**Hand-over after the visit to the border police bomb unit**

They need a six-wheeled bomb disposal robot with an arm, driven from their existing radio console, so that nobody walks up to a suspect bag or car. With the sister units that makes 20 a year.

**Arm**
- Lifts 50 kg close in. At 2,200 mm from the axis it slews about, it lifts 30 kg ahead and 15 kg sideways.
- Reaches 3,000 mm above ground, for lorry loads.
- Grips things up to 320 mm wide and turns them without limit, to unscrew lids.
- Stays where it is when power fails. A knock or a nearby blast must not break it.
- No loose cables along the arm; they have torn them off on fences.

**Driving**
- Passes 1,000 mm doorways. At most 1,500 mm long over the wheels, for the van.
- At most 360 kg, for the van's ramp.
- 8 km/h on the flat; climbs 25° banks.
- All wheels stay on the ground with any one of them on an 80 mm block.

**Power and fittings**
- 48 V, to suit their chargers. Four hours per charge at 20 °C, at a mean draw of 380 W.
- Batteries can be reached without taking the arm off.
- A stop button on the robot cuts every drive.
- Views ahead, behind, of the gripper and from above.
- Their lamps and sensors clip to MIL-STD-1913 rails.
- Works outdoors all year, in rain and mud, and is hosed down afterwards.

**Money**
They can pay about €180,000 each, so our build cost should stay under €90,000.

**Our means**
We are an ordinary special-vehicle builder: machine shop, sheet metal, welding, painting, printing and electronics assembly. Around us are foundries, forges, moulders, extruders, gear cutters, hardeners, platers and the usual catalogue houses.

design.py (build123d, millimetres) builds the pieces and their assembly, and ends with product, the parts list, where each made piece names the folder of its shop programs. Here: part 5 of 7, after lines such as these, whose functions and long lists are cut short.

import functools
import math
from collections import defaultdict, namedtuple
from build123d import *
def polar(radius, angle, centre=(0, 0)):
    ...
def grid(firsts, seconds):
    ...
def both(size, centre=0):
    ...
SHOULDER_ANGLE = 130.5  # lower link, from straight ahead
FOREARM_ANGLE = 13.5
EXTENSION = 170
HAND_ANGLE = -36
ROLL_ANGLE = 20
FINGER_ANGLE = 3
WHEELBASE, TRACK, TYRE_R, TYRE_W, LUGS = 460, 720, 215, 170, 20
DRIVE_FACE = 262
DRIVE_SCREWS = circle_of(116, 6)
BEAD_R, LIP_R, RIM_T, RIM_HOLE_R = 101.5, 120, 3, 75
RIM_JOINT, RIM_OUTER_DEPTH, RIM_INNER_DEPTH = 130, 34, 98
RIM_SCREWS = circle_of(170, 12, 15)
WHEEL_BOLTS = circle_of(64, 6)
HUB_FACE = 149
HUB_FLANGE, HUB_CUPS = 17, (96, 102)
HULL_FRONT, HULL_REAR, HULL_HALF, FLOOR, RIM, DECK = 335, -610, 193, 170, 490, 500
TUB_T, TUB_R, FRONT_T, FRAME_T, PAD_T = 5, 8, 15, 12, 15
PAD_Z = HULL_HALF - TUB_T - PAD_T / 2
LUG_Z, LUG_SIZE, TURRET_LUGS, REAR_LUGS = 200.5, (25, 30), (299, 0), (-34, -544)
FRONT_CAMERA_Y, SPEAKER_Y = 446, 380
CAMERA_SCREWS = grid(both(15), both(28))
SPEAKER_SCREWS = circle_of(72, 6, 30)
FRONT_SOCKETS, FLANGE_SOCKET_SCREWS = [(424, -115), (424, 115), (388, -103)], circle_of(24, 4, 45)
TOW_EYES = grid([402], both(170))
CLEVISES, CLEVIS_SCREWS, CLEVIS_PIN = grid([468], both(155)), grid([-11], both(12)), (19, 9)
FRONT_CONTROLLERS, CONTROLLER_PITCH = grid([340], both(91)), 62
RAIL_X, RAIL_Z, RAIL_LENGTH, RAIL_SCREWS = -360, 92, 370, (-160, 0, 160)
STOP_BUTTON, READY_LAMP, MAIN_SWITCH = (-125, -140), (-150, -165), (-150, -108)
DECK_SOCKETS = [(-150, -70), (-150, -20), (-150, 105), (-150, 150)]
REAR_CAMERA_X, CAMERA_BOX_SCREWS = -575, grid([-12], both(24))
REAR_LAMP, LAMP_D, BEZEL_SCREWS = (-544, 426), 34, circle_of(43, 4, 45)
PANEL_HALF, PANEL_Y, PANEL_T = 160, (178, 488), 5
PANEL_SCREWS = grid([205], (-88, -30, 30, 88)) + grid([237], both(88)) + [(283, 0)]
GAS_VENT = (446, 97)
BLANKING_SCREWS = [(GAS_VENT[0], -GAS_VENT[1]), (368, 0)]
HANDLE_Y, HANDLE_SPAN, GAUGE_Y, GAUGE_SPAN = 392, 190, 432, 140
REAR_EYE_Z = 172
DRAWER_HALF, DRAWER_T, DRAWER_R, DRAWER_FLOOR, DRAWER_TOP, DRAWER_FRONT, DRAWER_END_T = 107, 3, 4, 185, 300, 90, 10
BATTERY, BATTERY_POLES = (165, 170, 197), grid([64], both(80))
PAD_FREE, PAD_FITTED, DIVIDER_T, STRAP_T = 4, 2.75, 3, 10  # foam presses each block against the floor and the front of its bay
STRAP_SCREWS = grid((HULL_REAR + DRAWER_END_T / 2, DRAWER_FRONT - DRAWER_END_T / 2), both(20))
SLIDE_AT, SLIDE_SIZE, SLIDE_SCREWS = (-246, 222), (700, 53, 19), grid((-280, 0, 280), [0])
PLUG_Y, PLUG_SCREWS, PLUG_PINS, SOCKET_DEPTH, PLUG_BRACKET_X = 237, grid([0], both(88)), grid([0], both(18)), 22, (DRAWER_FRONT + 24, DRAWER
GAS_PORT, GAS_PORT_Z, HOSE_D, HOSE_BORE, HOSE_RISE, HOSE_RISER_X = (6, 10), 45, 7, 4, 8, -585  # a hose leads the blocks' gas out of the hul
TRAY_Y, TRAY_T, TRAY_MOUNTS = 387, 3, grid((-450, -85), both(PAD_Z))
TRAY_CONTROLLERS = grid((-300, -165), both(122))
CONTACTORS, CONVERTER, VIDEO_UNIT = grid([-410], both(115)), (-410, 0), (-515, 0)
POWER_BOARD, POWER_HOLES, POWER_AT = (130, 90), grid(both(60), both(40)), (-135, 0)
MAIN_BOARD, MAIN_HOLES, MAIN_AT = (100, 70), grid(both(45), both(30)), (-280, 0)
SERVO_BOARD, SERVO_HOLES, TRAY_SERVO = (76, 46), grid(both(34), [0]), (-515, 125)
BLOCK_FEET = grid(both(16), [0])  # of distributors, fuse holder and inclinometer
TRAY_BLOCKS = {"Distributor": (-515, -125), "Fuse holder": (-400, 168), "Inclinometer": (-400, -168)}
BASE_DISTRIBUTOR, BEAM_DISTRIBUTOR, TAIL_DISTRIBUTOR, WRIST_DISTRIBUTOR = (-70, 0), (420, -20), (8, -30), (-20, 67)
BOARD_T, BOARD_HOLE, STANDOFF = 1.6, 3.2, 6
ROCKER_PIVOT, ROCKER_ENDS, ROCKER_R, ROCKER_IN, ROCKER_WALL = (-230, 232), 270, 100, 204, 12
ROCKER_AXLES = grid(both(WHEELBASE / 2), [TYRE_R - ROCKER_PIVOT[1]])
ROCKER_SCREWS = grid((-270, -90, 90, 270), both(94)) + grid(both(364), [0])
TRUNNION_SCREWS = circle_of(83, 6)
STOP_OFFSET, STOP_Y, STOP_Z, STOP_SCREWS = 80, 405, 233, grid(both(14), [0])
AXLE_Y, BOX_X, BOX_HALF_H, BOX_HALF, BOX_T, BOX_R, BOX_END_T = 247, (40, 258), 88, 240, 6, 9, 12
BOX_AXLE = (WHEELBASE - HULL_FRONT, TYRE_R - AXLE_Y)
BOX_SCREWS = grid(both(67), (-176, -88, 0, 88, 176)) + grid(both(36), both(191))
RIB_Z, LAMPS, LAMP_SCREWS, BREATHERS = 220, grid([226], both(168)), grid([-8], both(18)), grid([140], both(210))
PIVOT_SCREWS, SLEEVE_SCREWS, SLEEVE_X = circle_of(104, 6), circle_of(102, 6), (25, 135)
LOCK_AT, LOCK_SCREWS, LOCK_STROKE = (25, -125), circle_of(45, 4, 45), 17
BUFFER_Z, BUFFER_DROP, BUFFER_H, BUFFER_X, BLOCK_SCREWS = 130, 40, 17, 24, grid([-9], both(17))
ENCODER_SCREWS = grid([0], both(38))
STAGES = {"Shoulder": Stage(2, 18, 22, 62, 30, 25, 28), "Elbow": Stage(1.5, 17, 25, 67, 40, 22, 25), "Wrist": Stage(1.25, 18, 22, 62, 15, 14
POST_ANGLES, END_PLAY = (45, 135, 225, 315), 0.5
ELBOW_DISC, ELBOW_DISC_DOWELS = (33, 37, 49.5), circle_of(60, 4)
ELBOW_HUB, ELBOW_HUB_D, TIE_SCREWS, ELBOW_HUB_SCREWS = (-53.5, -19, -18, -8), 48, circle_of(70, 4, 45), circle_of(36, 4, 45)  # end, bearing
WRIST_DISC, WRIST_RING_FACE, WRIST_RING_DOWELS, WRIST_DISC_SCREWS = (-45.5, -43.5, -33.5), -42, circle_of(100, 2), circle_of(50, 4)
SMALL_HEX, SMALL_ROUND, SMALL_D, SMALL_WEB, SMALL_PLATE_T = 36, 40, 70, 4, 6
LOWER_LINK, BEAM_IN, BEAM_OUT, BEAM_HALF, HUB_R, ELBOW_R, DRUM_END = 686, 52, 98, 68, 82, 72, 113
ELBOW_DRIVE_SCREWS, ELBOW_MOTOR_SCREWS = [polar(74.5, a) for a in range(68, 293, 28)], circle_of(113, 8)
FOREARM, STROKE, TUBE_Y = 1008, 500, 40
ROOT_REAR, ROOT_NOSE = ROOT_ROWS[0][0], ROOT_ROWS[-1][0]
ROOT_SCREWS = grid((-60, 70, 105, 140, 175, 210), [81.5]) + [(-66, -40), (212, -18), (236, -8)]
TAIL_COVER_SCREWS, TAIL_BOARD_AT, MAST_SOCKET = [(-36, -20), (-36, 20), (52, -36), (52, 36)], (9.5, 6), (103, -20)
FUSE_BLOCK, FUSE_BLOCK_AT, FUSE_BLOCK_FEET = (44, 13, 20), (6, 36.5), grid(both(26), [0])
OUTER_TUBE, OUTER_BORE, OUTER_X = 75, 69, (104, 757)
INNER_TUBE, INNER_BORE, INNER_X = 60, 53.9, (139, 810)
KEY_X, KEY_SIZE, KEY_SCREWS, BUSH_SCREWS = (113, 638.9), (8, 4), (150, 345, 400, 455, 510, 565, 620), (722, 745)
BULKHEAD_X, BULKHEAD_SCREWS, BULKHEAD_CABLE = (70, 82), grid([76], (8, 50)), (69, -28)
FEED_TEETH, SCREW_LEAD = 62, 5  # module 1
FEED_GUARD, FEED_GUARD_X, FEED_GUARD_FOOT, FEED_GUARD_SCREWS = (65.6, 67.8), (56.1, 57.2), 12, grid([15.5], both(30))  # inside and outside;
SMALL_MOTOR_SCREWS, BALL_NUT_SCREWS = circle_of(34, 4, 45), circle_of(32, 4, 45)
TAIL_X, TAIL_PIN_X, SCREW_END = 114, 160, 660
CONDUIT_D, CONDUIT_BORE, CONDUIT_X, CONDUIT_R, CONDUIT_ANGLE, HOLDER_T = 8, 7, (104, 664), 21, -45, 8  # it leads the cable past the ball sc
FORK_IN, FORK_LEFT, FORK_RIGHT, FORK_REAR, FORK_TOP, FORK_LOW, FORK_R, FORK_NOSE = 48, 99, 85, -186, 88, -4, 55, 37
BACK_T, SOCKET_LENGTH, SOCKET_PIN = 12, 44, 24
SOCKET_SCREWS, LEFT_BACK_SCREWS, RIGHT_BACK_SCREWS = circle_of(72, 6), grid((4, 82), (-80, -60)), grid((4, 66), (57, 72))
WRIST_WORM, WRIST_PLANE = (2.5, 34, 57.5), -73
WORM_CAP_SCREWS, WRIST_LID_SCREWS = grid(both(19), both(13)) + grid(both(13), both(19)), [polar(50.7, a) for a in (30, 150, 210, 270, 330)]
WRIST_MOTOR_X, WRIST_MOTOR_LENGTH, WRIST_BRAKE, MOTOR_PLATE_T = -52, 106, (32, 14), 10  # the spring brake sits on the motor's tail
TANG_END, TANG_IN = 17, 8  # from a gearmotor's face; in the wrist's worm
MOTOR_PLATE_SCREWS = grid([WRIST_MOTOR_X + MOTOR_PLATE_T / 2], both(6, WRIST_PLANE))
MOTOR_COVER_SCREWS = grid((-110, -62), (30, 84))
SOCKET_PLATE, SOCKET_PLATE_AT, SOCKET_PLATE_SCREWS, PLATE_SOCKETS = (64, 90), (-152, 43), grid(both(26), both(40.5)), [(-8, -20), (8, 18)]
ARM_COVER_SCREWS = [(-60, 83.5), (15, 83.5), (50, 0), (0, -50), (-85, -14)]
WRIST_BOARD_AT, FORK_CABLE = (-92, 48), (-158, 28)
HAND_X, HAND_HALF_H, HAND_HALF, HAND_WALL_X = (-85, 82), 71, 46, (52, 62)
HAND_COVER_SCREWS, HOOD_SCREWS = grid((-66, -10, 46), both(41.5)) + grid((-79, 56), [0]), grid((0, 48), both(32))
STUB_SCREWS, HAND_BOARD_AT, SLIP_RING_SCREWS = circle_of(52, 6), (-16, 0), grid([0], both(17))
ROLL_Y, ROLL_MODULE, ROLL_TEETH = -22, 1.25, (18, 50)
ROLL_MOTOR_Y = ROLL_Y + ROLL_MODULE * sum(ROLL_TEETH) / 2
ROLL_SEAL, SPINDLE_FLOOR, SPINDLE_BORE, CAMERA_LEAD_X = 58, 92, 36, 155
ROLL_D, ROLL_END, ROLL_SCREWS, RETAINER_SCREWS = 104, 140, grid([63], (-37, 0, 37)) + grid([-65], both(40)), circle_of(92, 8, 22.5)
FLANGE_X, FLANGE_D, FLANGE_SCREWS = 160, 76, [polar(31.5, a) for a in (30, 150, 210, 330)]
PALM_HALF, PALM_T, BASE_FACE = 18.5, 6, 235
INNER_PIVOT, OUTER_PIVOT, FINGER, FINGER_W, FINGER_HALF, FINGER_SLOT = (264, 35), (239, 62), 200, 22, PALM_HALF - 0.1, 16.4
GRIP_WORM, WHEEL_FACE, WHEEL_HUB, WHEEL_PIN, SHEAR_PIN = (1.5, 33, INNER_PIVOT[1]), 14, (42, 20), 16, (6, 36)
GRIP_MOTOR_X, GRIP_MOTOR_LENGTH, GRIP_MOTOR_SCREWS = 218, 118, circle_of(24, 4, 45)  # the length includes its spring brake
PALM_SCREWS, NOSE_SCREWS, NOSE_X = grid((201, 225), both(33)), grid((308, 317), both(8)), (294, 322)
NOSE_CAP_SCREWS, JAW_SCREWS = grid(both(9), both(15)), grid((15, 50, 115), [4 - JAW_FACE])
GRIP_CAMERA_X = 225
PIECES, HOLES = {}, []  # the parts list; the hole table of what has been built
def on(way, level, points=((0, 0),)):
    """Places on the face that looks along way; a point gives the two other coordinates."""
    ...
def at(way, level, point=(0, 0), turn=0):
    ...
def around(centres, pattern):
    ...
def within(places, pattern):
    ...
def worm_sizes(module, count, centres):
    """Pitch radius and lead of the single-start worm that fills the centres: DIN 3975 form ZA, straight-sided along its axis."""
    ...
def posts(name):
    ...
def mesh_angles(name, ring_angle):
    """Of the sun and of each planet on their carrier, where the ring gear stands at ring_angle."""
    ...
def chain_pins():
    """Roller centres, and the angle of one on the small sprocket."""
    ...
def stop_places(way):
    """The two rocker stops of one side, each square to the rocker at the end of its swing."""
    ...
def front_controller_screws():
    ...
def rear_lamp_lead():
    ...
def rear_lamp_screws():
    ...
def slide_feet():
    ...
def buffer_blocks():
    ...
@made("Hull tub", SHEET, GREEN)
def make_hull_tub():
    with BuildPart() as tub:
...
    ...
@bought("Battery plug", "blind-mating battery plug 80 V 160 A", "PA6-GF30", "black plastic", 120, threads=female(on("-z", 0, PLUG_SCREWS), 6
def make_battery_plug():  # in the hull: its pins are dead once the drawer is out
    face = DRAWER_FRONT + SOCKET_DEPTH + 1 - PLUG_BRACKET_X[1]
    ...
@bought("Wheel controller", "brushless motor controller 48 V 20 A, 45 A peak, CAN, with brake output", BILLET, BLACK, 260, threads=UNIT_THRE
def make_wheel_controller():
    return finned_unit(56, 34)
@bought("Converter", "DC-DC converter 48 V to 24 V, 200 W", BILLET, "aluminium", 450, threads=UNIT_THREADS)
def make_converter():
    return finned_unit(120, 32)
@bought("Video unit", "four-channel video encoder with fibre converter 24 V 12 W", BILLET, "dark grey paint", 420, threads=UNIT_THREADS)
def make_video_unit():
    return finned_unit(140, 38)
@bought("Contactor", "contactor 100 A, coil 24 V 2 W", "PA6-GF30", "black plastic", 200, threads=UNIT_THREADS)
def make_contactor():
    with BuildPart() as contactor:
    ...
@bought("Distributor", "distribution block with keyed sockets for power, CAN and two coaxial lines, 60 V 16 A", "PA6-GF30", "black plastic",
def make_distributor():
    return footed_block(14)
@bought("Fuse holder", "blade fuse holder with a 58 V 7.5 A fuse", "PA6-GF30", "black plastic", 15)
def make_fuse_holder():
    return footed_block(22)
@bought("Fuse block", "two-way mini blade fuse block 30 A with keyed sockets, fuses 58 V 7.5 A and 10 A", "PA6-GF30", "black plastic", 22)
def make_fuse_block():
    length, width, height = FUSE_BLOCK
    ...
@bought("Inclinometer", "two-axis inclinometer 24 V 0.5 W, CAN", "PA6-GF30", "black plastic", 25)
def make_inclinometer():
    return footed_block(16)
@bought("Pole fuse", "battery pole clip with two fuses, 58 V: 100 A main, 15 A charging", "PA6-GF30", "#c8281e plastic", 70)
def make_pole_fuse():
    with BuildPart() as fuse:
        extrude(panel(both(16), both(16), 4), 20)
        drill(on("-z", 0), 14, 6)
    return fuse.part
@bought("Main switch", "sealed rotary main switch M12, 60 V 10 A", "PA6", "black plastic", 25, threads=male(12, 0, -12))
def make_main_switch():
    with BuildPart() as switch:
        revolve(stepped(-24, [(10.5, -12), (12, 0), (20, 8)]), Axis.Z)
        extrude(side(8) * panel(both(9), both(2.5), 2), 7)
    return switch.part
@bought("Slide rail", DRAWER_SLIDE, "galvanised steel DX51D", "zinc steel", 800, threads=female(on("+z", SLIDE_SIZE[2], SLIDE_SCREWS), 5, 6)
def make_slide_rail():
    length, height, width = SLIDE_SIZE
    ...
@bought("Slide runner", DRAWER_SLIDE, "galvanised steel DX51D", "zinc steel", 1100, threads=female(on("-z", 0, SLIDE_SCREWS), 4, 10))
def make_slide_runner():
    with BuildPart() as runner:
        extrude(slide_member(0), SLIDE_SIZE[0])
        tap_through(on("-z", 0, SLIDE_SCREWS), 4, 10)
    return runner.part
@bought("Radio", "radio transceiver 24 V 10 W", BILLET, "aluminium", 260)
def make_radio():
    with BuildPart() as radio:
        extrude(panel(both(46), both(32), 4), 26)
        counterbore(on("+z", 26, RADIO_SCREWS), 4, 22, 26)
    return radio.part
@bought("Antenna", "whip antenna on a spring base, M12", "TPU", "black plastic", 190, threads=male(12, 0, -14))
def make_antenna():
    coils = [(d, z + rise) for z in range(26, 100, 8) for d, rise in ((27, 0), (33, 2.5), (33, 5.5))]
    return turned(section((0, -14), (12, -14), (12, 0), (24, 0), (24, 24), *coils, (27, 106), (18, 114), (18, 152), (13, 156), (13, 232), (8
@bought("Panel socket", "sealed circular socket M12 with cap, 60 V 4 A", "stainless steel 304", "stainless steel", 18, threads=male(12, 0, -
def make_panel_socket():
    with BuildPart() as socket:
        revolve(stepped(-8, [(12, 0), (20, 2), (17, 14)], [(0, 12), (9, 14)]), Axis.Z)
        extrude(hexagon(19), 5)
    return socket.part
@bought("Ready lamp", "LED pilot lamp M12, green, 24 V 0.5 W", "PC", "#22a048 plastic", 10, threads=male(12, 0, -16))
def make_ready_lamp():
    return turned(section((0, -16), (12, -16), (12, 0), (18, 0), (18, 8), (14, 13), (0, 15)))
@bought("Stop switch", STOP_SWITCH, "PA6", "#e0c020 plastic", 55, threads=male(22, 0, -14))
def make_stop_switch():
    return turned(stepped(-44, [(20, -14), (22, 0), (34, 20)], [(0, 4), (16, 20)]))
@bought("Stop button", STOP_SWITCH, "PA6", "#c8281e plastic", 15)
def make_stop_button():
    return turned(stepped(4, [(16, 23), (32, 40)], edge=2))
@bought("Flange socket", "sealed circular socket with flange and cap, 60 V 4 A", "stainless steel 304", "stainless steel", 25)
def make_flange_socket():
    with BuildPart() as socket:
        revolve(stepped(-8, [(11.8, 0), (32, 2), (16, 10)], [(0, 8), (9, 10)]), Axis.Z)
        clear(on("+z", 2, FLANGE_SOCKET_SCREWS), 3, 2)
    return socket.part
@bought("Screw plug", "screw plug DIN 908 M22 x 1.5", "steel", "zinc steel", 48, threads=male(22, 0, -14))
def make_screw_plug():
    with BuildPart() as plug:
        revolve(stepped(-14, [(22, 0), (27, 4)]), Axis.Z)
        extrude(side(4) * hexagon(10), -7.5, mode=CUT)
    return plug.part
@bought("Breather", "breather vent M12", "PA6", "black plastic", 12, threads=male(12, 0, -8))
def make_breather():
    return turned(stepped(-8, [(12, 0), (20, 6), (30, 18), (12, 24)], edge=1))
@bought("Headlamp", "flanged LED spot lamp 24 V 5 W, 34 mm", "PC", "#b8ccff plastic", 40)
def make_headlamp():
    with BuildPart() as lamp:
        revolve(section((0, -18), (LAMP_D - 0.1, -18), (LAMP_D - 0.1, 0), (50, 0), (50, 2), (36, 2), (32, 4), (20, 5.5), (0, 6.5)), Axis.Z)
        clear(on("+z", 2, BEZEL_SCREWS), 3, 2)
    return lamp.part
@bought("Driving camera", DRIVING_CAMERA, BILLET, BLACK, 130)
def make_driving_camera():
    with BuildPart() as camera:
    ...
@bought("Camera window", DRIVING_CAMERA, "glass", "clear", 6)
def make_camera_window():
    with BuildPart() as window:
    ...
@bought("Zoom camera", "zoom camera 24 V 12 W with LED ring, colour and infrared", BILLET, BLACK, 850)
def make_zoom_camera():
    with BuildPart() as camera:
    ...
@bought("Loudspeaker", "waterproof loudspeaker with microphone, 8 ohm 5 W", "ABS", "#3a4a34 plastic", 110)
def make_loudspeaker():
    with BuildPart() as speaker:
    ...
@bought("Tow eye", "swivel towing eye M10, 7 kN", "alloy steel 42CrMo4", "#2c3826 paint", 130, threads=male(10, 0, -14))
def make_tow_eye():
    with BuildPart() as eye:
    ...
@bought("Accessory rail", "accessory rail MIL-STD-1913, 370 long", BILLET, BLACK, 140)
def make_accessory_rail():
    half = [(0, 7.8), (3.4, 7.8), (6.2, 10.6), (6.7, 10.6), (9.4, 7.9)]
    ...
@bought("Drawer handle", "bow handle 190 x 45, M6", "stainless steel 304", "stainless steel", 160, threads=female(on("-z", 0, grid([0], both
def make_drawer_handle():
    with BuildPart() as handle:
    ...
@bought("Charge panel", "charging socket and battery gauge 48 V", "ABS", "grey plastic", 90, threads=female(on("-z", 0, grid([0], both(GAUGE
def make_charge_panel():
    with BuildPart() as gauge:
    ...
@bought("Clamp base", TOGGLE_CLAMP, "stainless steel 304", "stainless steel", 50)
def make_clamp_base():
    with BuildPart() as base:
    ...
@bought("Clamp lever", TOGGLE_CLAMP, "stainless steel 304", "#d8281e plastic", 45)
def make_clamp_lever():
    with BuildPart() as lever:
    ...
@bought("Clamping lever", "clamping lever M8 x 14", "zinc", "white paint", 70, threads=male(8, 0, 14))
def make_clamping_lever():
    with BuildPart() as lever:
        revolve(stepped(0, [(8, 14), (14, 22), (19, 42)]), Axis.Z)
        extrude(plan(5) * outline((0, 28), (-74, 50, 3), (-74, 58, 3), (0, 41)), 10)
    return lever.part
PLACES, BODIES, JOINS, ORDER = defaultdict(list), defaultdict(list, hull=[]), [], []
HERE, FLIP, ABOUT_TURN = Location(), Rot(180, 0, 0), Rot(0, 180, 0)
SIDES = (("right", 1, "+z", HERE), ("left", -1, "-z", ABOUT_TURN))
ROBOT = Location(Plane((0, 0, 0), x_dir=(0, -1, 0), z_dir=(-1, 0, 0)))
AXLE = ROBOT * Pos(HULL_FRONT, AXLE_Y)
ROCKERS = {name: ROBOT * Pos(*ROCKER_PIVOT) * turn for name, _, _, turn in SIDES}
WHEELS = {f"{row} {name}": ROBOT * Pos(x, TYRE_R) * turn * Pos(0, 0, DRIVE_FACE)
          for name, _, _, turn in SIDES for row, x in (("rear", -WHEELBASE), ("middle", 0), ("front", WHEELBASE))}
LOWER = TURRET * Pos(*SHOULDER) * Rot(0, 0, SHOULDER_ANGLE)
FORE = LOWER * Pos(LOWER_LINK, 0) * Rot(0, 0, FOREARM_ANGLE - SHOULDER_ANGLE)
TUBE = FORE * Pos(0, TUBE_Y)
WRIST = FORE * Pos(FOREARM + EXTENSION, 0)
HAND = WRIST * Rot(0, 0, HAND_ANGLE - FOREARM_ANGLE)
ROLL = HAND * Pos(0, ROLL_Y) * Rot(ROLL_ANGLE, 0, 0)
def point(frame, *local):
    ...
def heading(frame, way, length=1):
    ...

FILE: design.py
class Bench:
    """A sub-assembly: its pieces are put on in order, in the frame of one link."""

    def __init__(self, name, frame, body):
        self.name, self.frame, self.body, self.steps = name, frame, body, []

    def lay(self, piece, places=HERE, body=None, **joins):
        """Gives copies their place and body; press=, weld= and the like name what they are joined to."""
        names = []
        for place in places if isinstance(places, list) else [places]:
            PLACES[piece].append(self.frame * place)
            names.append(f"{piece}-{len(PLACES[piece])}")
        BODIES[body or self.body] += names
        JOINS.extend([name, other, kind] for kind, others in joins.items() for other in others for name in names)
        return names

    def step(self, names, way=None, travel=60, then=(), **more):
        """way: where the copies come from; then: further (way, length) moves outward."""
        if then:
            more["path"] = [heading(self.frame, w, n) for w, n in ((way, travel), *then)]
        elif way:
            more.update({"from": heading(self.frame, way), "travel": travel})
        self.steps.append({"put": list(names), **more})
        return names

    def put(self, piece, places=HERE, way=None, travel=60, then=(), body=None, **joins):
        return self.step(self.lay(piece, places, body, **joins), way, travel, then)

    def plug(self, piece, places, travel=60, then=(), body=None, back=False, **joins):
        """Each copy comes in along its own axis."""
        batches = defaultdict(list)
        for place in places if isinstance(places, list) else [places]:
            batches[tuple(heading(place, "-z" if back else "+z"))].append(place)
        return [name for way, batch in batches.items() for name in self.put(piece, batch, way, travel, then, body, **joins)]

    def screws(self, kind, size, length, places, body=None, sunk=0, then=()):
        piece = f"{kind} M{size}x{length}"
        PIECES[piece] = {"bought": f"{STANDARDS[kind]} M{size}x{length}", "finish": "stainless steel"}
        return self.plug(piece, places, length + sunk + 5, then, body)

    def unit(self, fixed, moving, place, bodies, way=None, travel=60, then=(), turn=0):
        """Both parts of a bought unit."""
        return self.step(self.lay(fixed, place, bodies[0]) + self.lay(moving, place * Rot(0, 0, turn), bodies[1]), way, travel, then)

    def motor(self, name, place, rotor, way=None, travel=60, turn=0):
        return self.step(self.lay(name, place) + self.lay(f"{name} shaft", place * Rot(0, 0, turn), rotor), way, travel)[1:]

    def bearing(self, code, place, housing, bodies, way=None, travel=60):
        """Pressed into its housing; returns the inner ring."""
        rings = self.lay(f"Outer ring {code}", place, bodies[0], press=housing) + self.lay(f"Inner ring {code}", place, bodies[1])
        return self.step(rings, way or tuple(heading(place, "+z")), travel)[1:]

    def board(self, piece, holes, places):
        self.plug("Standoff", within(places, on("+z", 0, holes)), 15)
        self.plug(piece, within(places, on("+z", STANDOFF)))
        self.screws(CAP, 3, 6, within(places, on("+z", STANDOFF + BOARD_T, holes)))

    def block(self, piece, place, feet=BLOCK_FEET):
        self.plug(piece, place)
        self.screws(CAP, 3, 8, within([place], on("+z", 4, feet)))

    def fit(self, other, way=None, travel=100, then=()):
        ORDER.append({"group": other.name, "steps": other.steps})
        self.step([f"@{other.name}"], way, travel, then)

    def worm(self, piece, gearing, place, body, travel):
        """It is screwed into the throats of its wheels along its axis."""
        return self.step(self.lay(piece, place, body), tuple(heading(place, "+z")), travel, lead=round(worm_sizes(*gearing)[1], 4), at=point(self.frame * place))


def join(kind, firsts, seconds):
    JOINS.extend([a, b, kind] for a in firsts for b in seconds)


def driving_camera(bench, place):
    bench.unit("Driving camera", "Camera window", place, (None, None), tuple(heading(place, "+z")))
    bench.screws(CAP, 3, 16, within([place], on("+z", 11, CAMERA_SCREWS)))


def boxed_camera(bench, place):
    box = bench.put("Camera box", place, "+y")
    bench.plug("Insert M3", within([place], on("+x", 16, around([(25, 0)], CAMERA_SCREWS))), 15, press=box)
    bench.screws(CAP, 4, 16, within([place], on("+y", 11, CAMERA_BOX_SCREWS)))
    driving_camera(bench, place * at("+x", 16, (25, 0)))


def housed_lamp(bench, place):
    lens = place * at("+x", 24, (26, 0))
    bench.put("Lamp housing", place, tuple(heading(place, "+y")))
    bench.plug("Headlamp", lens, 25)
    bench.screws(BUTTON, 3, 8, within([lens], on("+z", 2, BEZEL_SCREWS)))


def encoder(bench, place, shaft, bodies, piece="Encoder"):
    join("glue", bench.unit(piece, f"{piece} rotor", place, bodies, tuple(heading(place, "+z")))[1:], shaft)
    bench.screws(CAP, 3, 10, within([place], on("+z", 5, ENCODER_SCREWS)), bodies[0])


def planets(bench, name, foot, ring_angle):
    """Bushes the four planets and slides them on their posts."""
    for k, (post, angle) in enumerate(zip(posts(name), mesh_angles(name, ring_angle)[1]), 1):
        body = f"{name.lower()} planet {k}"
        gear = Bench(body, bench.frame * at("+z", foot - END_PLAY - STAGES[name].width, post, angle), body)
        gear.plug(f"{name} planet bush", HERE, press=gear.put(f"{name} planet"))
        bench.fit(gear, "-z")


def clutch(bench, name, hub, plate, nut, sizes):
    """Plate, disc spring and nut grip the worm wheel on the hub, which is pressed on the sun."""
    heights = (*sizes, DISC_SPRINGS[name][4])
    for k, piece in enumerate((plate, f"{name} disc spring", nut), 1):
        bench.put(piece, hub * at("-z", -sum(heights[:k])), "-z", 100, body=f"{name.lower()} sun")


# ---------------------------------------------------------------- wheels and suspension
def hub_unit(name, carrier):
    wheel = f"{name} wheel"
    unit = Bench(f"{name} hub", WHEELS[name], carrier)
    housing = unit.put("Hub housing")
    cones = unit.bearing("32007", at("+z", HUB_CUPS[1]), housing, (carrier, wheel))
    unit.plug("Shaft seal 45", at("+z", 123), press=housing)
    hub = unit.put("Wheel hub", HERE, "+z", 80, body=wheel)
    cones += unit.bearing("32007", at("-z", HUB_CUPS[0]), housing, (carrier, wheel), travel=100)
    join("press", cones, hub)
    unit.plug("Slotted nut KM7", at("-z", HUB_CUPS[0] - 18), 90, body=wheel)
    join("press", unit.motor("Wheel motor", HERE, wheel, "-z", 110), hub)
    return unit


def road_wheel(name):
    wheel = Bench(f"{name} wheel", WHEELS[name], f"{name} wheel")
    rims = wheel.put("Inner rim", at("-z", RIM_JOINT))
    tyre = wheel.put("Tyre", at("+z" if "right" in name else "-z", TRACK / 2 - DRIVE_FACE), "+z", 160)
    rims += wheel.plug("Outer rim", at("+z", RIM_JOINT))
    join("press", tyre, rims)
    wheel.put("Wheel centre", HERE, "+z")
    wheel.put("Rim nut ring", at("-z", RIM_JOINT - RIM_T), "-z", 130)
    wheel.screws(BUTTON, 6, 20, on("+z", RIM_JOINT + RIM_T + 8, RIM_SCREWS))
    return wheel


def rocker_unit(name):
    rocker = Bench(f"{name} rocker", ROCKERS[name], f"{name} rocker")
    beam = rocker.put("Rocker")
    rocker.plug("Flanged bush", [at("+z", ROCKER_IN - 3), at("-z", 257)], back=True, press=beam)
    rocker.plug("Screw plug", rocker_plugs())
    rocker.put("Rocker cover", HERE, "-z")
    rocker.screws(BUTTON, 5, 12, on("-z", ROCKER_IN - 3, ROCKER_SCREWS))
    return rocker


def axle_unit():
    box = Bench("front axle", AXLE, "front axle")
    shell = box.put("Axle box shell")
    box.put("Axle box belly", HERE, "-y", weld=shell)
    frame = box.put("Axle box frame", HERE, "+x", weld=shell)
    box.put("Axle box end", Pos(0, 0, BOX_HALF - BOX_END_T), "+z", weld=shell)
    box.put("Axle box end", Pos(0, 0, -BOX_HALF), "-z", weld=shell)
    box.put("Bumper rib", [Pos(BOX_X[1], 0, z) for z in both(RIB_Z)], "+x", weld=frame)
    sleeve = box.put("Pivot sleeve", at("+x", 0), "+x", 280)
    box.plug("Flanged bush", [at("+x", SLEEVE_X[0] - 3), at("-x", SLEEVE_X[1] + 3)], 200, back=True, press=sleeve)
    box.put("Axle yoke", HERE, "-x")
    box.screws(CAP, 8, 30, on("+x", BOX_X[0] + BOX_T + 12, SLEEVE_SCREWS))
    for x, z in LAMPS:
        box.plug("Grommet", at("-y", BOX_HALF_H - BOX_T, (x - 8, z)), 20, press=shell)
        housed_lamp(box, Pos(x, BOX_HALF_H, z))
        box.screws(CAP, 6, 16, on("-y", BOX_HALF_H - BOX_T, around([(x, z)], LAMP_SCREWS)), sunk=30, then=[("-z" if z > 0 else "+z", 40), ("+x", 100)])
    box.plug("Breather", on("+y", BOX_HALF_H, BREATHERS))
    for name, hand, way, _ in SIDES:
        box.plug("Drive spacer", at(way, hand * DRIVE_FACE, BOX_AXLE))
        box.fit(hub_unit(f"front {name}", box.body), way)
        box.screws(CAP, 6, 50, on(way, hand * (DRIVE_FACE + HUB_FLANGE), around([BOX_AXLE], DRIVE_SCREWS)))
    return box


def lock_unit():
    lock = Bench("axle lock", AXLE * at("+x", 0, LOCK_AT), "hull")
    lock.unit("Lock actuator", "Lock actuator rod", Pos(0, 0, -70), ("hull", "lock pin"))
    lock.put("Lock pin", HERE, "+z", body="lock pin")
    lock.put("Lock guide", HERE, "+z", 110)
    lock.screws(CAP, 5, 16, on("-z", -76, LOCK_SCREWS))
    return lock


def stop_unit(name, place):
    stop = Bench(name, ROBOT * place, "hull")
    stop.put("Stop post")
    stop.put("Rocker stop", at("+y", -stop_reach(), (0, STOP_Z)), "-y", 90)
    stop.plug("Nut M10", at("+y", 24, (0, STOP_Z)))
    return stop


# ---------------------------------------------------------------- hull
def tray_unit():
    tray, top = Bench("electronics", ROBOT, "hull"), TRAY_Y + TRAY_T
    tray.put("Electronics tray")
    for piece, spots in (("Wheel controller", TRAY_CONTROLLERS), ("Contactor", CONTACTORS), ("Converter", [CONVERTER]), ("Video unit", [VIDEO_UNIT])):
        tray.plug(piece, on("+y", top, spots))
    tray.screws(BUTTON, 6, 12, on("-y", TRAY_Y, tray_unit_screws()))
    for piece, holes, spot in (("Power board", POWER_HOLES, POWER_AT), ("Controller board", MAIN_HOLES, MAIN_AT), ("Servo board", SERVO_HOLES, TRAY_SERVO)):
        tray.board(piece, holes, on("+y", top, [spot]))
    for piece, spot in TRAY_BLOCKS.items():
        tray.block(piece, at("+y", top, spot))
    return tray


def drawer_unit():
    drawer, face = Bench("battery drawer", ROBOT, "drawer"), HULL_REAR - PANEL_T
    sheet = drawer.put("Drawer")
    walls = drawer.put("Drawer end", Pos(HULL_REAR, 0), "-x", weld=sheet)
    drawer.put("Drawer end", Pos(DRAWER_FRONT - DRAWER_END_T, 0), "+x", weld=sheet)
    walls = walls + drawer.put("Drawer divider", [Pos(x + BATTERY[0] / 2, 0) for x in battery_xs()[:-1]], "+y", 130, weld=sheet)
    for _, _, way, turn in SIDES:
        drawer.unit("Slide rail", "Slide runner", Pos(*SLIDE_AT) * turn * Pos(0, 0, DRAWER_HALF), ("hull", "drawer"), way)
    drawer.screws(SUNK, 4, 10, drawer_screws())
    for _, hand, way, turn in SIDES:
        drawer.put("Slide bracket", Pos(SLIDE_AT[0], FLOOR + TUB_T, hand * bracket_back()) * turn * ABOUT_TURN, way, body="hull")
        drawer.screws(SUNK, 5, 10, on(way, hand * bracket_back(), around([SLIDE_AT], SLIDE_SCREWS)), "hull")
    drawer.put("Rear panel", HERE, "-x")
    drawer.screws(BUTTON, 6, 12, on("-x", face, PANEL_SCREWS))
    drawer.screws(BUTTON, 5, 10, on("-x", face, BLANKING_SCREWS))
    drawer.plug("Drawer handle", at("-x", face, (HANDLE_Y, 0)))
    drawer.screws(CAP, 6, 16, on("+x", HULL_REAR, grid([HANDLE_Y], both(HANDLE_SPAN / 2))))
    drawer.plug("Charge panel", at("-x", face, (GAUGE_Y, 0)))
    drawer.screws(CAP, 5, 12, on("+x", HULL_REAR, grid([GAUGE_Y], both(GAUGE_SPAN / 2))))
    drawer.plug("Battery socket", at("+x", DRAWER_FRONT, (PLUG_Y, 0)))
    drawer.screws(BUTTON, 6, 12, on("+x", DRAWER_FRONT + 4, around([(PLUG_Y, 0)], PLUG_SCREWS)))
    for k, (x, wall) in enumerate(zip(battery_xs(), walls)):
        level, lift = DRAWER_TOP - 30, [("+y", 250)]
        drawer.plug("Battery pad", at("+x", x - BATTERY[0] / 2 - PAD_FITTED, (level, 0), 90), then=lift, glue=[wall])
        drawer.plug("Side pad", [at(way, hand * (DRAWER_T - DRAWER_HALF), (x, level)) for _, hand, way, _ in SIDES], 10, lift, glue=sheet)
        drawer.plug("Battery", at("+y", DRAWER_FLOOR + DRAWER_T, (x, 0), 180 * k), 200)
    drawer.plug("Pole fuse", at("+y", battery_top() - 18, (battery_xs()[0] + BATTERY_POLES[0][0], BATTERY_POLES[0][1])), clamp=["Battery-1"])
    blocks = [f"Battery-{k + 1}" for k in range(len(battery_xs()))]
    for x, block in zip(battery_xs(), blocks):
        drawer.plug("Port stopper", at("+y", battery_top(), (x, -GAS_PORT_Z)), press=[block])
    drawer.plug("Gas vent", at("-x", face, GAS_VENT), press=drawer.put("Gas hose", HERE, "+y", 130, press=blocks))
    strap = Bench("padded strap", ROBOT, "drawer")
    bar = strap.put("Battery strap")
    strap.plug("Battery pad", on("-y", strap_bed(), grid(battery_xs(), [0])), glue=bar)
    drawer.fit(strap, "+y", 3, [("+x", 20), ("+y", 150)])
    drawer.screws(BUTTON, 5, 20, on("+y", strap_bed() + STRAP_T, STRAP_SCREWS))
    return drawer


def battery_xs():
    return [DRAWER_FRONT - DRAWER_END_T - BATTERY[0] / 2 - k * (BATTERY[0] + PAD_FITTED + DIVIDER_T) for k in (3, 2, 1, 0)]


def chassis():
    hull, lift = Bench("robot", ROBOT, "hull"), [("+y", 400)]
    tub = hull.put("Hull tub")
    hull.put("Front wall", HERE, "+x", weld=tub)
    frame = hull.put("Rear frame", HERE, "-x", weld=tub)
    hull.put("Trunnion pad", [Pos(0, 0, z) for z in both(PAD_Z)], "+y", 330, weld=tub)
    hull.put("Plug bracket", HERE, "+y", 330, weld=tub)
    hull.put("Rear sill", HERE, "-x", weld=frame)
    for piece in ("Lifting eye", "Tow hook"):
        hull.put(piece, [Pos(HULL_REAR, 0, z) for z in both(REAR_EYE_Z)], "-x", weld=frame)
    for _, hand, way, _ in SIDES:
        hull.put("Deck lug", [Pos(x, RIM, hand * LUG_Z) for x in TURRET_LUGS + REAR_LUGS], way, weld=tub)

    for hand, inward in ((1, "-z"), (-1, "+z")):
        hull.plug("Grommet", at(inward, hand * (HULL_HALF - TUB_T), rear_lamp_lead()), 20, press=tub)
        housed_lamp(hull, Pos(*REAR_LAMP, hand * HULL_HALF) * Rot(90 * hand, 180, 0))
        hull.screws(CAP, 6, 16, on(inward, hand * (HULL_HALF - TUB_T), rear_lamp_screws()))
    hull.put("Drawer seal", HERE, "-x", glue=frame)
    face = functools.partial(on, "+x", HULL_FRONT)
    hull.fit(lock_unit(), "-x", 45, lift)
    hull.screws(CAP, 5, 25, face(around([(AXLE_Y + LOCK_AT[0], LOCK_AT[1])], LOCK_SCREWS)))
    hull.put("Wheel controller", [at("-x", HULL_FRONT - FRONT_T, spot, 90) for spot in FRONT_CONTROLLERS], "+y", 200)
    hull.screws(BUTTON, 6, 25, face(front_controller_screws()))
    hull.plug("Axle pivot", face([(AXLE_Y, 0)]))
    hull.screws(CAP, 10, 20, on("+x", HULL_FRONT + 7, around([(AXLE_Y, 0)], PIVOT_SCREWS)))
    blocks = [Pos(HULL_FRONT, y, z) for y, z in buffer_blocks()]
    hull.put("Buffer block", blocks, "+x")
    hull.screws(CAP, 6, 30, within(blocks, on("+x", 18, BLOCK_SCREWS)))
    hull.plug("Axle buffer", within(blocks, on("+y", 0, [(BUFFER_X, 0)])), 25, [("+x", 200)])
    driving_camera(hull, at("+x", HULL_FRONT, (FRONT_CAMERA_Y, 0)))
    hull.plug("Loudspeaker", face([(SPEAKER_Y, 0)]))
    hull.screws(BUTTON, 3, 10, on("+x", HULL_FRONT + 3, around([(SPEAKER_Y, 0)], SPEAKER_SCREWS)))
    hull.plug("Flange socket", face(FRONT_SOCKETS[:2]))
    hull.screws(BUTTON, 3, 8, on("+x", HULL_FRONT + 2, around(FRONT_SOCKETS[:2], FLANGE_SOCKET_SCREWS)))
    hull.plug("Panel socket", face(FRONT_SOCKETS[2:]))
    hull.plug("Tow eye", face(TOW_EYES))
    for k, (y, z) in enumerate(CLEVISES, 1):
        clevis = Bench(f"clevis {k}", ROBOT * Pos(HULL_FRONT, y, z), "hull")
        clevis.plug("Dowel 8x45", at("+z", -22.5, CLEVIS_PIN), press=clevis.put("Accessory clevis"))
        hull.fit(clevis, "+x")
    hull.screws(CAP, 6, 20, on("+x", HULL_FRONT + 9, around(CLEVISES, CLEVIS_SCREWS)))
    hull.fit(axle_unit(), "+x", 170)
    hull.plug("Slotted nut KM10", at("+x", HULL_FRONT + SLEEVE_X[1] + 3.1, (AXLE_Y, 0)), 170)
    hull.put("Axle box cover", Pos(HULL_FRONT, AXLE_Y), "+x", body="front axle")
    hull.screws(BUTTON, 5, 12, on("+x", HULL_FRONT + BOX_X[1] + 3, around([(AXLE_Y, 0)], BOX_SCREWS)), "front axle")

    hull.plug("Battery plug", at("+x", PLUG_BRACKET_X[1], (PLUG_Y, 0)), 30, lift)
    hull.screws(CAP, 6, 16, on("-x", PLUG_BRACKET_X[0], around([(PLUG_Y, 0)], PLUG_SCREWS)))
    for name, hand, way, turn in SIDES:
        pivot, inside = Pos(*ROCKER_PIVOT) * turn, PAD_Z - PAD_T / 2
        trunnion = hull.plug("Trunnion", pivot, 120, lift, back=True)
        hull.screws(CAP, 8, 25, within([pivot], on("-z", inside - 12, TRUNNION_SCREWS)))
        for k, place in enumerate(stop_places(hand)):
            hull.fit(stop_unit(f"{name} stop {k + 1}", place), way)
        hull.screws(CAP, 8, 35, within(stop_places(hand), on("-z", inside, STOP_SCREWS)))
        hull.plug("V-ring", pivot * Pos(0, 0, HULL_HALF), 100, press=trunnion)
        hull.fit(rocker_unit(name), way)
        hull.plug("Slotted nut KM10", pivot * Pos(0, 0, 257.1))
        for row in ("rear", "middle"):  # each lead is drawn through the trunnion and out of the open motor bore, and plugged to its drive
            hull.fit(hub_unit(f"{row} {name}", f"{name} rocker"), way)
        hull.screws(CAP, 6, 30, within([pivot], on("+z", DRIVE_FACE + HUB_FLANGE, around(ROCKER_AXLES, DRIVE_SCREWS))), f"{name} rocker")

    hull.fit(drawer_unit(), "-x", 25, [("+y", 12), ("-x", 760)])
    hull.screws(BUTTON, 5, 10, on("-y", FLOOR, slide_feet()))
    hull.plug("Tray mount", on("+y", TRAY_Y - 15, TRAY_MOUNTS), 140)
    hull.fit(tray_unit(), "+y", 130)
    hull.screws(CAP, 5, 10, on("+y", TRAY_Y + TRAY_T, TRAY_MOUNTS))
    hull.fit(rear_deck_unit(), "+y")
    hull.screws(BUTTON, 8, 25, on("+y", DECK, grid(REAR_LUGS, both(LUG_Z))))
    for name, frame in WHEELS.items():
        hull.fit(road_wheel(name), "+z" if "right" in name else "-z", 170)
        hull.screws(BOLT, 10, 25, within([ROBOT.inverse() * frame], on("+z", HUB_FACE + 12, WHEEL_BOLTS)), f"{name} wheel")
    return hull


def rear_deck_unit():
    deck, rails = Bench("rear deck", ROBOT, "hull"), [Pos(RAIL_X, DECK, z) for z in both(RAIL_Z)]
    deck.put("Deck lap", HERE, "-y", weld=deck.put("Rear deck"))
    deck.put("Accessory rail", rails, "+y")
    deck.screws(BUTTON, 4, 12, within(rails, on("+y", 3, grid(RAIL_SCREWS, [0]))))
    boxed_camera(deck, rear_camera_place())
    deck.plug("Panel socket", on("+y", DECK, DECK_SOCKETS))
    deck.plug("Ready lamp", at("+y", DECK, READY_LAMP))
    deck.plug("Main switch", at("+y", DECK, MAIN_SWITCH))
    deck.unit("Stop switch", "Stop button", at("+y", DECK, STOP_BUTTON), (None, None), "+y")
    return deck


# ---------------------------------------------------------------- gripper and wrist
def finger_frames(turn):
    """Inner link, outer link and jaw of one finger, on the roll axis."""
    inner, outer = (turn * Pos(x, 0, z) * Rot(0, -FINGER_ANGLE, 0) for x, z in (INNER_PIVOT, OUTER_PIVOT))
    return inner, outer, inner * Pos(FINGER, 0) * Rot(0, FINGER_ANGLE, 0)


def clipped_pin(bench, piece, place, grip, body, clip_way):
    pin = bench.plug(piece, place, grip + 10, body=body)
    seat_of_clip = place * Pos(0, 0, -grip - 1.2) * Rot(0, 0, clip_way)
    bench.put("Pin clip", seat_of_clip, tuple(heading(seat_of_clip, "-x")), 12, [(tuple(heading(place, "-z")), 30)], body, snap=pin)


def finger_unit(name, turn):
    finger = Bench(f"{name} finger", ROLL, f"{name} finger")
    inner, outer, jaw = finger_frames(turn)
    finger.put("Finger link", inner)
    plate = finger.put("Jaw", jaw, "+x", 70, body=f"{name} jaw")
    finger.plug("Jaw pad", jaw, back=True, body=f"{name} jaw", glue=plate)
    finger.screws(BUTTON, 3, 6, within([jaw], on("+y", 15, JAW_SCREWS) + on("-y", -15, JAW_SCREWS)), f"{name} jaw")
    finger.put("Finger link", outer, tuple(heading(outer, "+z")), body=f"{name} guide link")
    for place, body in ((inner, finger.body), (outer, f"{name} guide link")):
        x, _, z = (place * Pos(FINGER, 0)).position
        clipped_pin(finger, "Jaw pin", at("+y", FINGER_HALF, (x, z)), 2 * FINGER_HALF, body, 0)
    return finger


def grip_gear_unit(turn):
    """The wheels are laid in their case, which is packed with grease and bedded on liquid gasket."""
    gear = Bench("grip gear", ROLL, "gripper")
    gear.put("Grease case", FLIP)
    for name, side_turn, half_turn in (("right", HERE, 0), ("left", FLIP, 180)):
        gear.put("Finger wheel", finger_frames(side_turn)[0] * at("+y", 0, turn=half_turn), "+y", body=f"{name} finger")
    gear.put("Grease case", HERE, "+y")
    gear.worm("Grip worm", GRIP_WORM, at("+x", INNER_PIVOT[0], turn=turn), "grip worm", 75)
    return gear


def gripper_unit():
    palm, turn = Bench("gripper", ROLL, "gripper"), 90 - GRIP_WORM[1] * (FINGER_ANGLE + 90)
    bodies, top = ("gripper", "grip worm"), PALM_HALF + PALM_T
    base = palm.put("Gripper base")
    palm.motor("Grip motor", at("+x", GRIP_MOTOR_X), "grip worm", "-x", 95, turn)
    palm.screws(CAP, 3, 10, on("+x", GRIP_MOTOR_X + 4, GRIP_MOTOR_SCREWS))
    plug = Bench("gripper plug", ROLL * at("+x", SPINDLE_FLOOR), "gripper")  # wired to the motor in the open, before the spindle goes over both
    plug.plug("Gripper plug", HERE, back=True, glue=plug.put("Plug holder", glue=["Grip motor-1"]))
    palm.fit(plug, "-x")
    palm.fit(spindle_unit(), "-x", 110)
    palm.screws(CAP, 6, 20, on("+x", FLANGE_X + 12, FLANGE_SCREWS))
    rings = palm.bearing("7002", at("+x", BASE_FACE - 9), base, bodies)
    palm.fit(grip_gear_unit(turn), "+x")
    nose = Bench("gripper nose", ROLL, "gripper")
    rings += nose.bearing("7002", at("-x", NOSE_X[0] + 9), nose.put("Gripper nose"), bodies)
    join("press", rings, ["Grip worm-1"])
    nose.put("Nose cap", HERE, "+x")
    nose.screws(BUTTON, 4, 10, on("+x", NOSE_X[1] + 3, NOSE_CAP_SCREWS))
    palm.fit(nose, "+x")
    for (name, _, way, _), turn in zip(SIDES, (HERE, FLIP)):
        body = f"{name} finger"
        palm.fit(finger_unit(name, turn), way)
        palm.plug("Shear pin", finger_frames(turn)[0] * at("+y", 0, (WHEEL_PIN, 0)), body=body, press=[copy_on(body, piece) for piece in ("Finger link", "Finger wheel")])
    for turn, way, y in ((HERE, "+y", top), (FLIP, "-y", -top)):
        palm.put("Palm plate", turn * Pos(0, PALM_HALF), way)
        palm.screws(SUNK, 5, 16, on(way, y, PALM_SCREWS))
        palm.screws(BUTTON, 4, 16, on(way, y, NOSE_SCREWS))
    for _, hand, _, _ in SIDES:
        for x, z in (INNER_PIVOT, OUTER_PIVOT):
            clipped_pin(palm, "Palm pin", at("+y", top, (x, hand * z)), 2 * top, None, 180)
    boxed_camera(palm, Pos(GRIP_CAMERA_X, top))
    return palm


def spindle_unit():
    spindle, axis = Bench("roll spindle", HAND, "hand"), functools.partial(at, "+x", point=(ROLL_Y, 0))
    shaft = spindle.put("Roll spindle", axis(0, turn=ROLL_ANGLE), body="gripper")
    spindle.plug("Lead grommet", axis(0, turn=ROLL_ANGLE) * at("+x", FLANGE_D / 2, (0, CAMERA_LEAD_X)), body="gripper", press=shaft)
    retainer = Bench("bearing retainer", HAND, "hand")
    retainer.plug(f"Shaft seal {ROLL_SEAL}", axis(ROLL_END + 1), press=retainer.put("Bearing retainer", axis(0)))
    spindle.fit(retainer, "-x")
    join("press", spindle.bearing("RB5013", axis(ROLL_END - 13), [], ("hand", "gripper"), "-x", 90), shaft)
    spindle.plug("Slotted nut KM10", axis(ROLL_END - 13) * FLIP, 80, body="gripper")
    key = axis(72.5, turn=ROLL_ANGLE) * Pos(15, 0)
    spindle.put("Parallel key 8x16", key, tuple(heading(key, "+x")), body="gripper", press=shaft)
    spindle.put("Roll gear", axis(65, turn=ROLL_ANGLE), "-x", body="gripper", press=shaft)
    spindle.put("Roll housing", HERE, "-x", 90)
    spindle.screws(BUTTON, 4, 16, on("+x", ROLL_END + 7, around([(ROLL_Y, 0)], RETAINER_SCREWS)))
    return spindle


def hand_unit():
    hand, motor = Bench("hand", HAND, "hand"), (ROLL_MOTOR_Y, 0)
    turn = 180 + (180 - ROLL_ANGLE * ROLL_TEETH[1]) / ROLL_TEETH[0]
    hand.put("Hand body")
    hand.unit("Slip ring", "Slip ring rotor", at("+x", HAND_WALL_X[0], (ROLL_Y, 0)), ("hand", "gripper"), "-x", 40, [("-y", 90)], ROLL_ANGLE)
    hand.screws(SUNK, 3, 16, on("+x", HAND_WALL_X[1], around([(ROLL_Y, 0)], SLIP_RING_SCREWS)))
    shaft = hand.motor("Roll motor", at("+x", HAND_WALL_X[0], motor), "roll pinion", "-x", 180, turn)
    hand.screws(CAP, 4, 12, on("+x", HAND_WALL_X[1] - 4, around([motor], SMALL_MOTOR_SCREWS)))
    hand.plug("Roll pinion", at("+x", HAND_WALL_X[0] + 12, motor, turn), body="roll pinion", press=shaft)
    hand.put("Wrist hood", HERE, "-x")
    hand.screws(CAP, 4, 12, on("-x", HAND_X[0] - 5, HOOD_SCREWS))
    hand.put("Wrist cable shaft", HERE, "+z")
    hand.screws(SUNK, 6, 16, on("+z", HAND_HALF, STUB_SCREWS))
    (foot, shoulder, face), ring_angle = WRIST_DISC, FOREARM_ANGLE - HAND_ANGLE
    carrier = Bench("wrist planet carrier", HAND, "hand")
    disc = carrier.put("Wrist planet carrier")
    carrier.plug("Dowel 8x16", on("+z", face - 8, posts("Wrist")), press=disc)
    join("press", carrier.bearing("61813", at("+z", shoulder), [], ("slide", "hand")), disc)
    journal = carrier.bearing("6002", at("-z", foot + 9), disc, ("hand", "wrist sun"))
    hand.fit(carrier, "-z")
    hand.screws(CAP, 5, 16, on("-z", foot + 6, WRIST_DISC_SCREWS))
    planets(hand, "Wrist", foot, ring_angle)
    hand.put("Wrist drive shaft", Rot(0, 0, mesh_angles("Wrist", ring_angle)[0]), "-z", body="wrist sun", press=journal)
    hand.fit(gripper_unit(), "+x")  # with the flats in line it plugs into the slip ring; it pulls off once the roll housing's screws are out
    for name, way, y in (("upper", "+y", HAND_HALF_H), ("lower", "-y", -HAND_HALF_H)):
        hand.screws(CAP, 5, 20, on("+x", HAND_X[1] + 8, [p for p in ROLL_SCREWS if p[0] * y > 0]), then=[(way, 60)])
        cover = Bench(f"{name} hand cover", HAND * at(way, y), "hand")
        cover.put("Hand cover")
        cover.board("Servo board", SERVO_HOLES, on("-z", 0, [HAND_BOARD_AT]))
        hand.fit(cover, way)
        hand.screws(BUTTON, 4, 12, within([at(way, y)], on("+z", 4, HAND_COVER_SCREWS)))
    return hand


def wrist_gear_unit():
    arm, line = Bench("wrist gear arm", WRIST, "slide"), (WRIST_WORM[2], WRIST_PLANE)
    case = arm.put("Wrist gear arm")
    join("press", arm.bearing("7904", at("+x", -35, line), case, ("slide", "wrist worm"), travel=100), ["Wrist worm-1"])
    arm.plug("Dowel 6x14", on("+z", WRIST_RING_FACE - 14, WRIST_RING_DOWELS), press=case)
    arm.put("Wrist ring gear", HERE, "+z", press=["Outer ring 61813-1"])
    arm.screws(CAP, 4, 12, on("+z", WRIST_RING_FACE, WRIST_LID_SCREWS))
    return arm


def wrist_drive(wrist):
    """The worm is screwed in past its wheel; then the motor is laid in behind it and pushed on."""
    line = (WRIST_WORM[2], WRIST_PLANE)
    worm = wrist.worm("Wrist worm", WRIST_WORM, at("+x", 0, line, 180), "wrist worm", 90)
    join("press", wrist.bearing("7904", at("+x", 26, line), ["Wrist gear arm-1"], ("slide", "wrist worm")), worm)
    wrist.plug("Shim", at("+x", 35, line))
    wrist.plug("Worm cap", at("+x", FORK_NOSE, line))
    wrist.screws(CAP, 4, 10, on("+x", FORK_NOSE + 4, around([line], WORM_CAP_SCREWS)))
    drive = Bench("wrist motor", WRIST, "slide")
    drive.put("Wrist motor plate")
    drive.motor("Wrist motor", at("+x", WRIST_MOTOR_X, line), "wrist worm", "-x", turn=180)
    drive.screws(CAP, 4, 12, on("+x", WRIST_MOTOR_X + MOTOR_PLATE_T - 4, around([line], SMALL_MOTOR_SCREWS)))
    wrist.fit(drive, "-x", TANG_IN + 0.3, [("-z", 80)])
    wrist.screws(BUTTON, 4, 16, on("+y", FORK_TOP, MOTOR_PLATE_SCREWS))


def wrist_unit():
    wrist, bodies, bend = Bench("wrist", WRIST, "slide"), ("slide", "hand"), HAND_ANGLE - FOREARM_ANGLE
    wrist.fit(hand_unit())
    wrist.fit(wrist_gear_unit(), "-z")
    hub = at("+z", WRIST_PLANE, turn=bend + mesh_angles("Wrist", -bend)[0])
    wrist.put("Wrist clutch hub", hub, "-z", 120, body="wrist sun", press=["Wrist drive shaft-1"])
    wrist.put("Wrist worm wheel", at("+z", WRIST_PLANE, turn=90), "-z", body="wrist sun")
    clutch(wrist, "Wrist", hub, "Wrist clutch plate", "Slotted nut KM7", (SMALL_WEB, SMALL_PLATE_T))
    lid = Bench("wrist lid", WRIST, "slide")
    join("press", lid.bearing("6002", at("+z", -106), lid.put("Wrist lid"), ("slide", "wrist sun")), ["Wrist drive shaft-1"])
    wrist.fit(lid, "-z")
    wrist_drive(wrist)
    wrist.put("Wrist motor cover", HERE, "-z")
    wrist.screws(BUTTON, 4, 12, on("-z", -FORK_LEFT - 4, WRIST_LID_SCREWS + MOTOR_COVER_SCREWS))
    arm = Bench("wrist cable arm", WRIST, "slide")
    join("press", arm.bearing("61906", at("-z", FORK_IN + 9), arm.put("Wrist cable arm"), bodies), ["Wrist cable shaft-1"])
    arm.board("Servo board", SERVO_HOLES, [at("+z", 62, WRIST_BOARD_AT, 180)])
    arm.block("Distributor", at("+z", 62, WRIST_DISTRIBUTOR))
    wrist.fit(arm, "+z")
    encoder(wrist, at("+z", 62), ["Wrist cable shaft-1"], bodies)
    wrist.put("Cable arm cover", HERE, "+z")
    wrist.screws(BUTTON, 4, 10, on("+z", FORK_RIGHT + 3, ARM_COVER_SCREWS))
    for place, length in ((at("+z", FORK_RIGHT + 3, SOCKET_PLATE_AT), 16), (at("-z", -FORK_LEFT, SOCKET_PLATE_AT), 12)):
        wrist.plug("Socket plate", place)
        wrist.screws(BUTTON, 4, length, within([place], on("+z", 6, SOCKET_PLATE_SCREWS)))
        wrist.plug("Panel socket", within([place], on("+z", 6, PLATE_SOCKETS)))
    back = Bench("wrist back", WRIST, "slide")
    back.put("Wrist back plate")
    back.put("Tube socket", at("+x", FORK_REAR - BACK_T, (TUBE_Y, 0)), "-x")
    back.screws(CAP, 6, 25, on("+x", FORK_REAR, around([(TUBE_Y, 0)], SOCKET_SCREWS)))
    wrist.fit(back, "-x")
    wrist.screws(CAP, 6, 25, on("-x", FORK_REAR - BACK_T, LEFT_BACK_SCREWS + RIGHT_BACK_SCREWS))
    return wrist

# ---------------------------------------------------------------- forearm and lower link
def telescope_unit():
    slide, axis = Bench("telescope", TUBE, "slide"), functools.partial(at, "+x")
    tube = slide.put("Inner tube", Pos(EXTENSION, 0))
    tail = slide.put("Tube tail", axis(EXTENSION), "-x")
    slide.plug("Dowel 8x16", [at(way, hand * (INNER_TUBE / 2 - 16), (TAIL_PIN_X + EXTENSION, 0)) for _, hand, way, _ in SIDES], press=tube + tail)
    screw, nut = slide.lay("Ball screw", axis(0), "feed screw"), axis(TAIL_X + EXTENSION, turn=CONDUIT_ANGLE)
    slide.step(screw + slide.lay("Ball nut", nut), "-x", 420)
    slide.screws(CAP, 4, 16, within([nut], on("-z", -8, BALL_NUT_SCREWS)))

    outer = Bench("outer tube", TUBE, "forearm")
    sleeve = outer.put("Outer tube")
    outer.put("Guide key", HERE, "-x", 560)
    outer.plug("Stop sleeve", axis(0), 140)
    bush = outer.plug("Tube bush", axis(0))
    outer.plug("Wiper", axis(INNER_X[1] - SOCKET_LENGTH - 5), press=bush)
    outer.screws(BUTTON, 4, 6, on("-y", -OUTER_TUBE / 2, grid(KEY_SCREWS + BUSH_SCREWS, [0])))
    slide.fit(outer, "+x", 900)
    holder = slide.put("Conduit holder", axis(CONDUIT_X[0], turn=CONDUIT_ANGLE), "-x", 80, body="forearm", glue=sleeve)
    slide.put("Conduit", axis(0, polar(CONDUIT_R, CONDUIT_ANGLE)), "-x", 620, body="forearm", glue=holder)

    drive, motor, turn = Bench("feed drive", FORE, "forearm"), (TUBE_Y - FEED_TEETH, 0), 180 / FEED_TEETH
    wall = drive.put("Bulkhead")
    for way, x in (("-x", BULKHEAD_X[0] + 8), ("+x", BULKHEAD_X[1] + 6)):
        join("press", drive.bearing("7000", at(way, x, (TUBE_Y, 0)), wall, ("forearm", "feed screw")), screw)
    shaft = drive.motor("Feed motor", at("-x", BULKHEAD_X[1], motor), "feed pinion", "+x", turn=-turn)
    drive.screws(CAP, 4, 12, on("-x", BULKHEAD_X[0] + 6, around([motor], SMALL_MOTOR_SCREWS)))
    drive.put("Feed gear", at("+x", BULKHEAD_X[0] - 12, motor, turn), "-x", body="feed pinion", press=shaft)
    slide.fit(drive, "-x", 150)
    slide.put("Parallel key 3x10", axis(64) * Pos(5, 0), "+y", body="feed screw", press=screw)
    slide.put("Feed gear", axis(BULKHEAD_X[0] - 12), "-x", body="feed screw")
    slide.plug("Slotted nut KM0", at("-x", BULKHEAD_X[0] - 12), body="feed screw")
    slide.put("Feed guard", Pos(0, -TUBE_Y), "-x", body="forearm")
    slide.screws(CAP, 3, 10, within([Pos(0, -TUBE_Y)], on("-x", BULKHEAD_X[0] - 3, FEED_GUARD_SCREWS)), "forearm")
    return slide


def elbow_gear_unit():
    gear, bodies = Bench("elbow gear", LOWER * Pos(LOWER_LINK, 0), "lower link"), ("forearm", "lower link")
    (foot, shoulder, face), ring_angle = ELBOW_DISC, FOREARM_ANGLE - SHOULDER_ANGLE
    disc = gear.put("Elbow planet carrier")
    gear.plug("Dowel 12x20", on("+z", face - 10, ELBOW_DISC_DOWELS), press=disc)
    join("press", gear.bearing("61816", at("+z", shoulder), ["Right forearm half-1"], bodies), disc)
    planets(gear, "Elbow", foot, ring_angle)
    gear.put("Elbow ring gear", Rot(0, 0, ring_angle), "-z", body="forearm")
    hub = Bench("elbow hub", gear.frame, "lower link")
    plate = hub.put("Elbow hub")
    hub.plug("Needle bearing", at("+z", ELBOW_HUB[3] - 17), press=plate)
    gear.fit(hub, "-z")
    gear.screws(SUNK, 6, 16, on("-z", ELBOW_HUB[2], TIE_SCREWS))
    join("press", gear.bearing("61910", at("-z", ELBOW_HUB[1]), ["Left forearm half-1"], bodies), plate)
    return gear


def forearm_unit():
    root = Bench("forearm", FORE, "forearm")
    root.put("Left forearm half")
    root.fit(elbow_gear_unit(), "+z")
    root.fit(telescope_unit(), "+z")
    root.put("Right forearm half", HERE, "+z", 100)
    root.screws(CAP, 5, 20, on("+z", 11, ROOT_SCREWS), sunk=39)
    root.screws(CAP, 5, 16, on("+z", 40, BULKHEAD_SCREWS) + on("-z", -40, BULKHEAD_SCREWS))
    root.block("Distributor", at("-x", ROOT_REAR, TAIL_DISTRIBUTOR))
    root.block("Fuse block", at("-x", ROOT_REAR, FUSE_BLOCK_AT), FUSE_BLOCK_FEET)
    root.board("Servo board", SERVO_HOLES, on("-x", ROOT_REAR, [TAIL_BOARD_AT]))
    root.plug("Insert M12", at("+x", ROOT_REAR, MAST_SOCKET), 20, [("+y", 50)], press=root.put("Elbow cover", HERE, "-x"))
    root.screws(CAP, 4, 12, on("-x", ROOT_REAR - 5, TAIL_COVER_SCREWS))
    root.plug("Panel socket", at("+x", ROOT_REAR, MAST_SOCKET), 20, [("+y", 50)])
    return root


def elbow_drive_unit():
    drive, turn = Bench("elbow drive", LOWER, "lower link"), chain_pins()[1]
    drive.put("Elbow drive housing")
    drive.motor("Elbow motor", at("-z", 152), "drive sprocket", "-z", 150, -turn)
    drive.screws(CAP, 5, 20, on("+z", 162, ELBOW_MOTOR_SCREWS))
    return drive
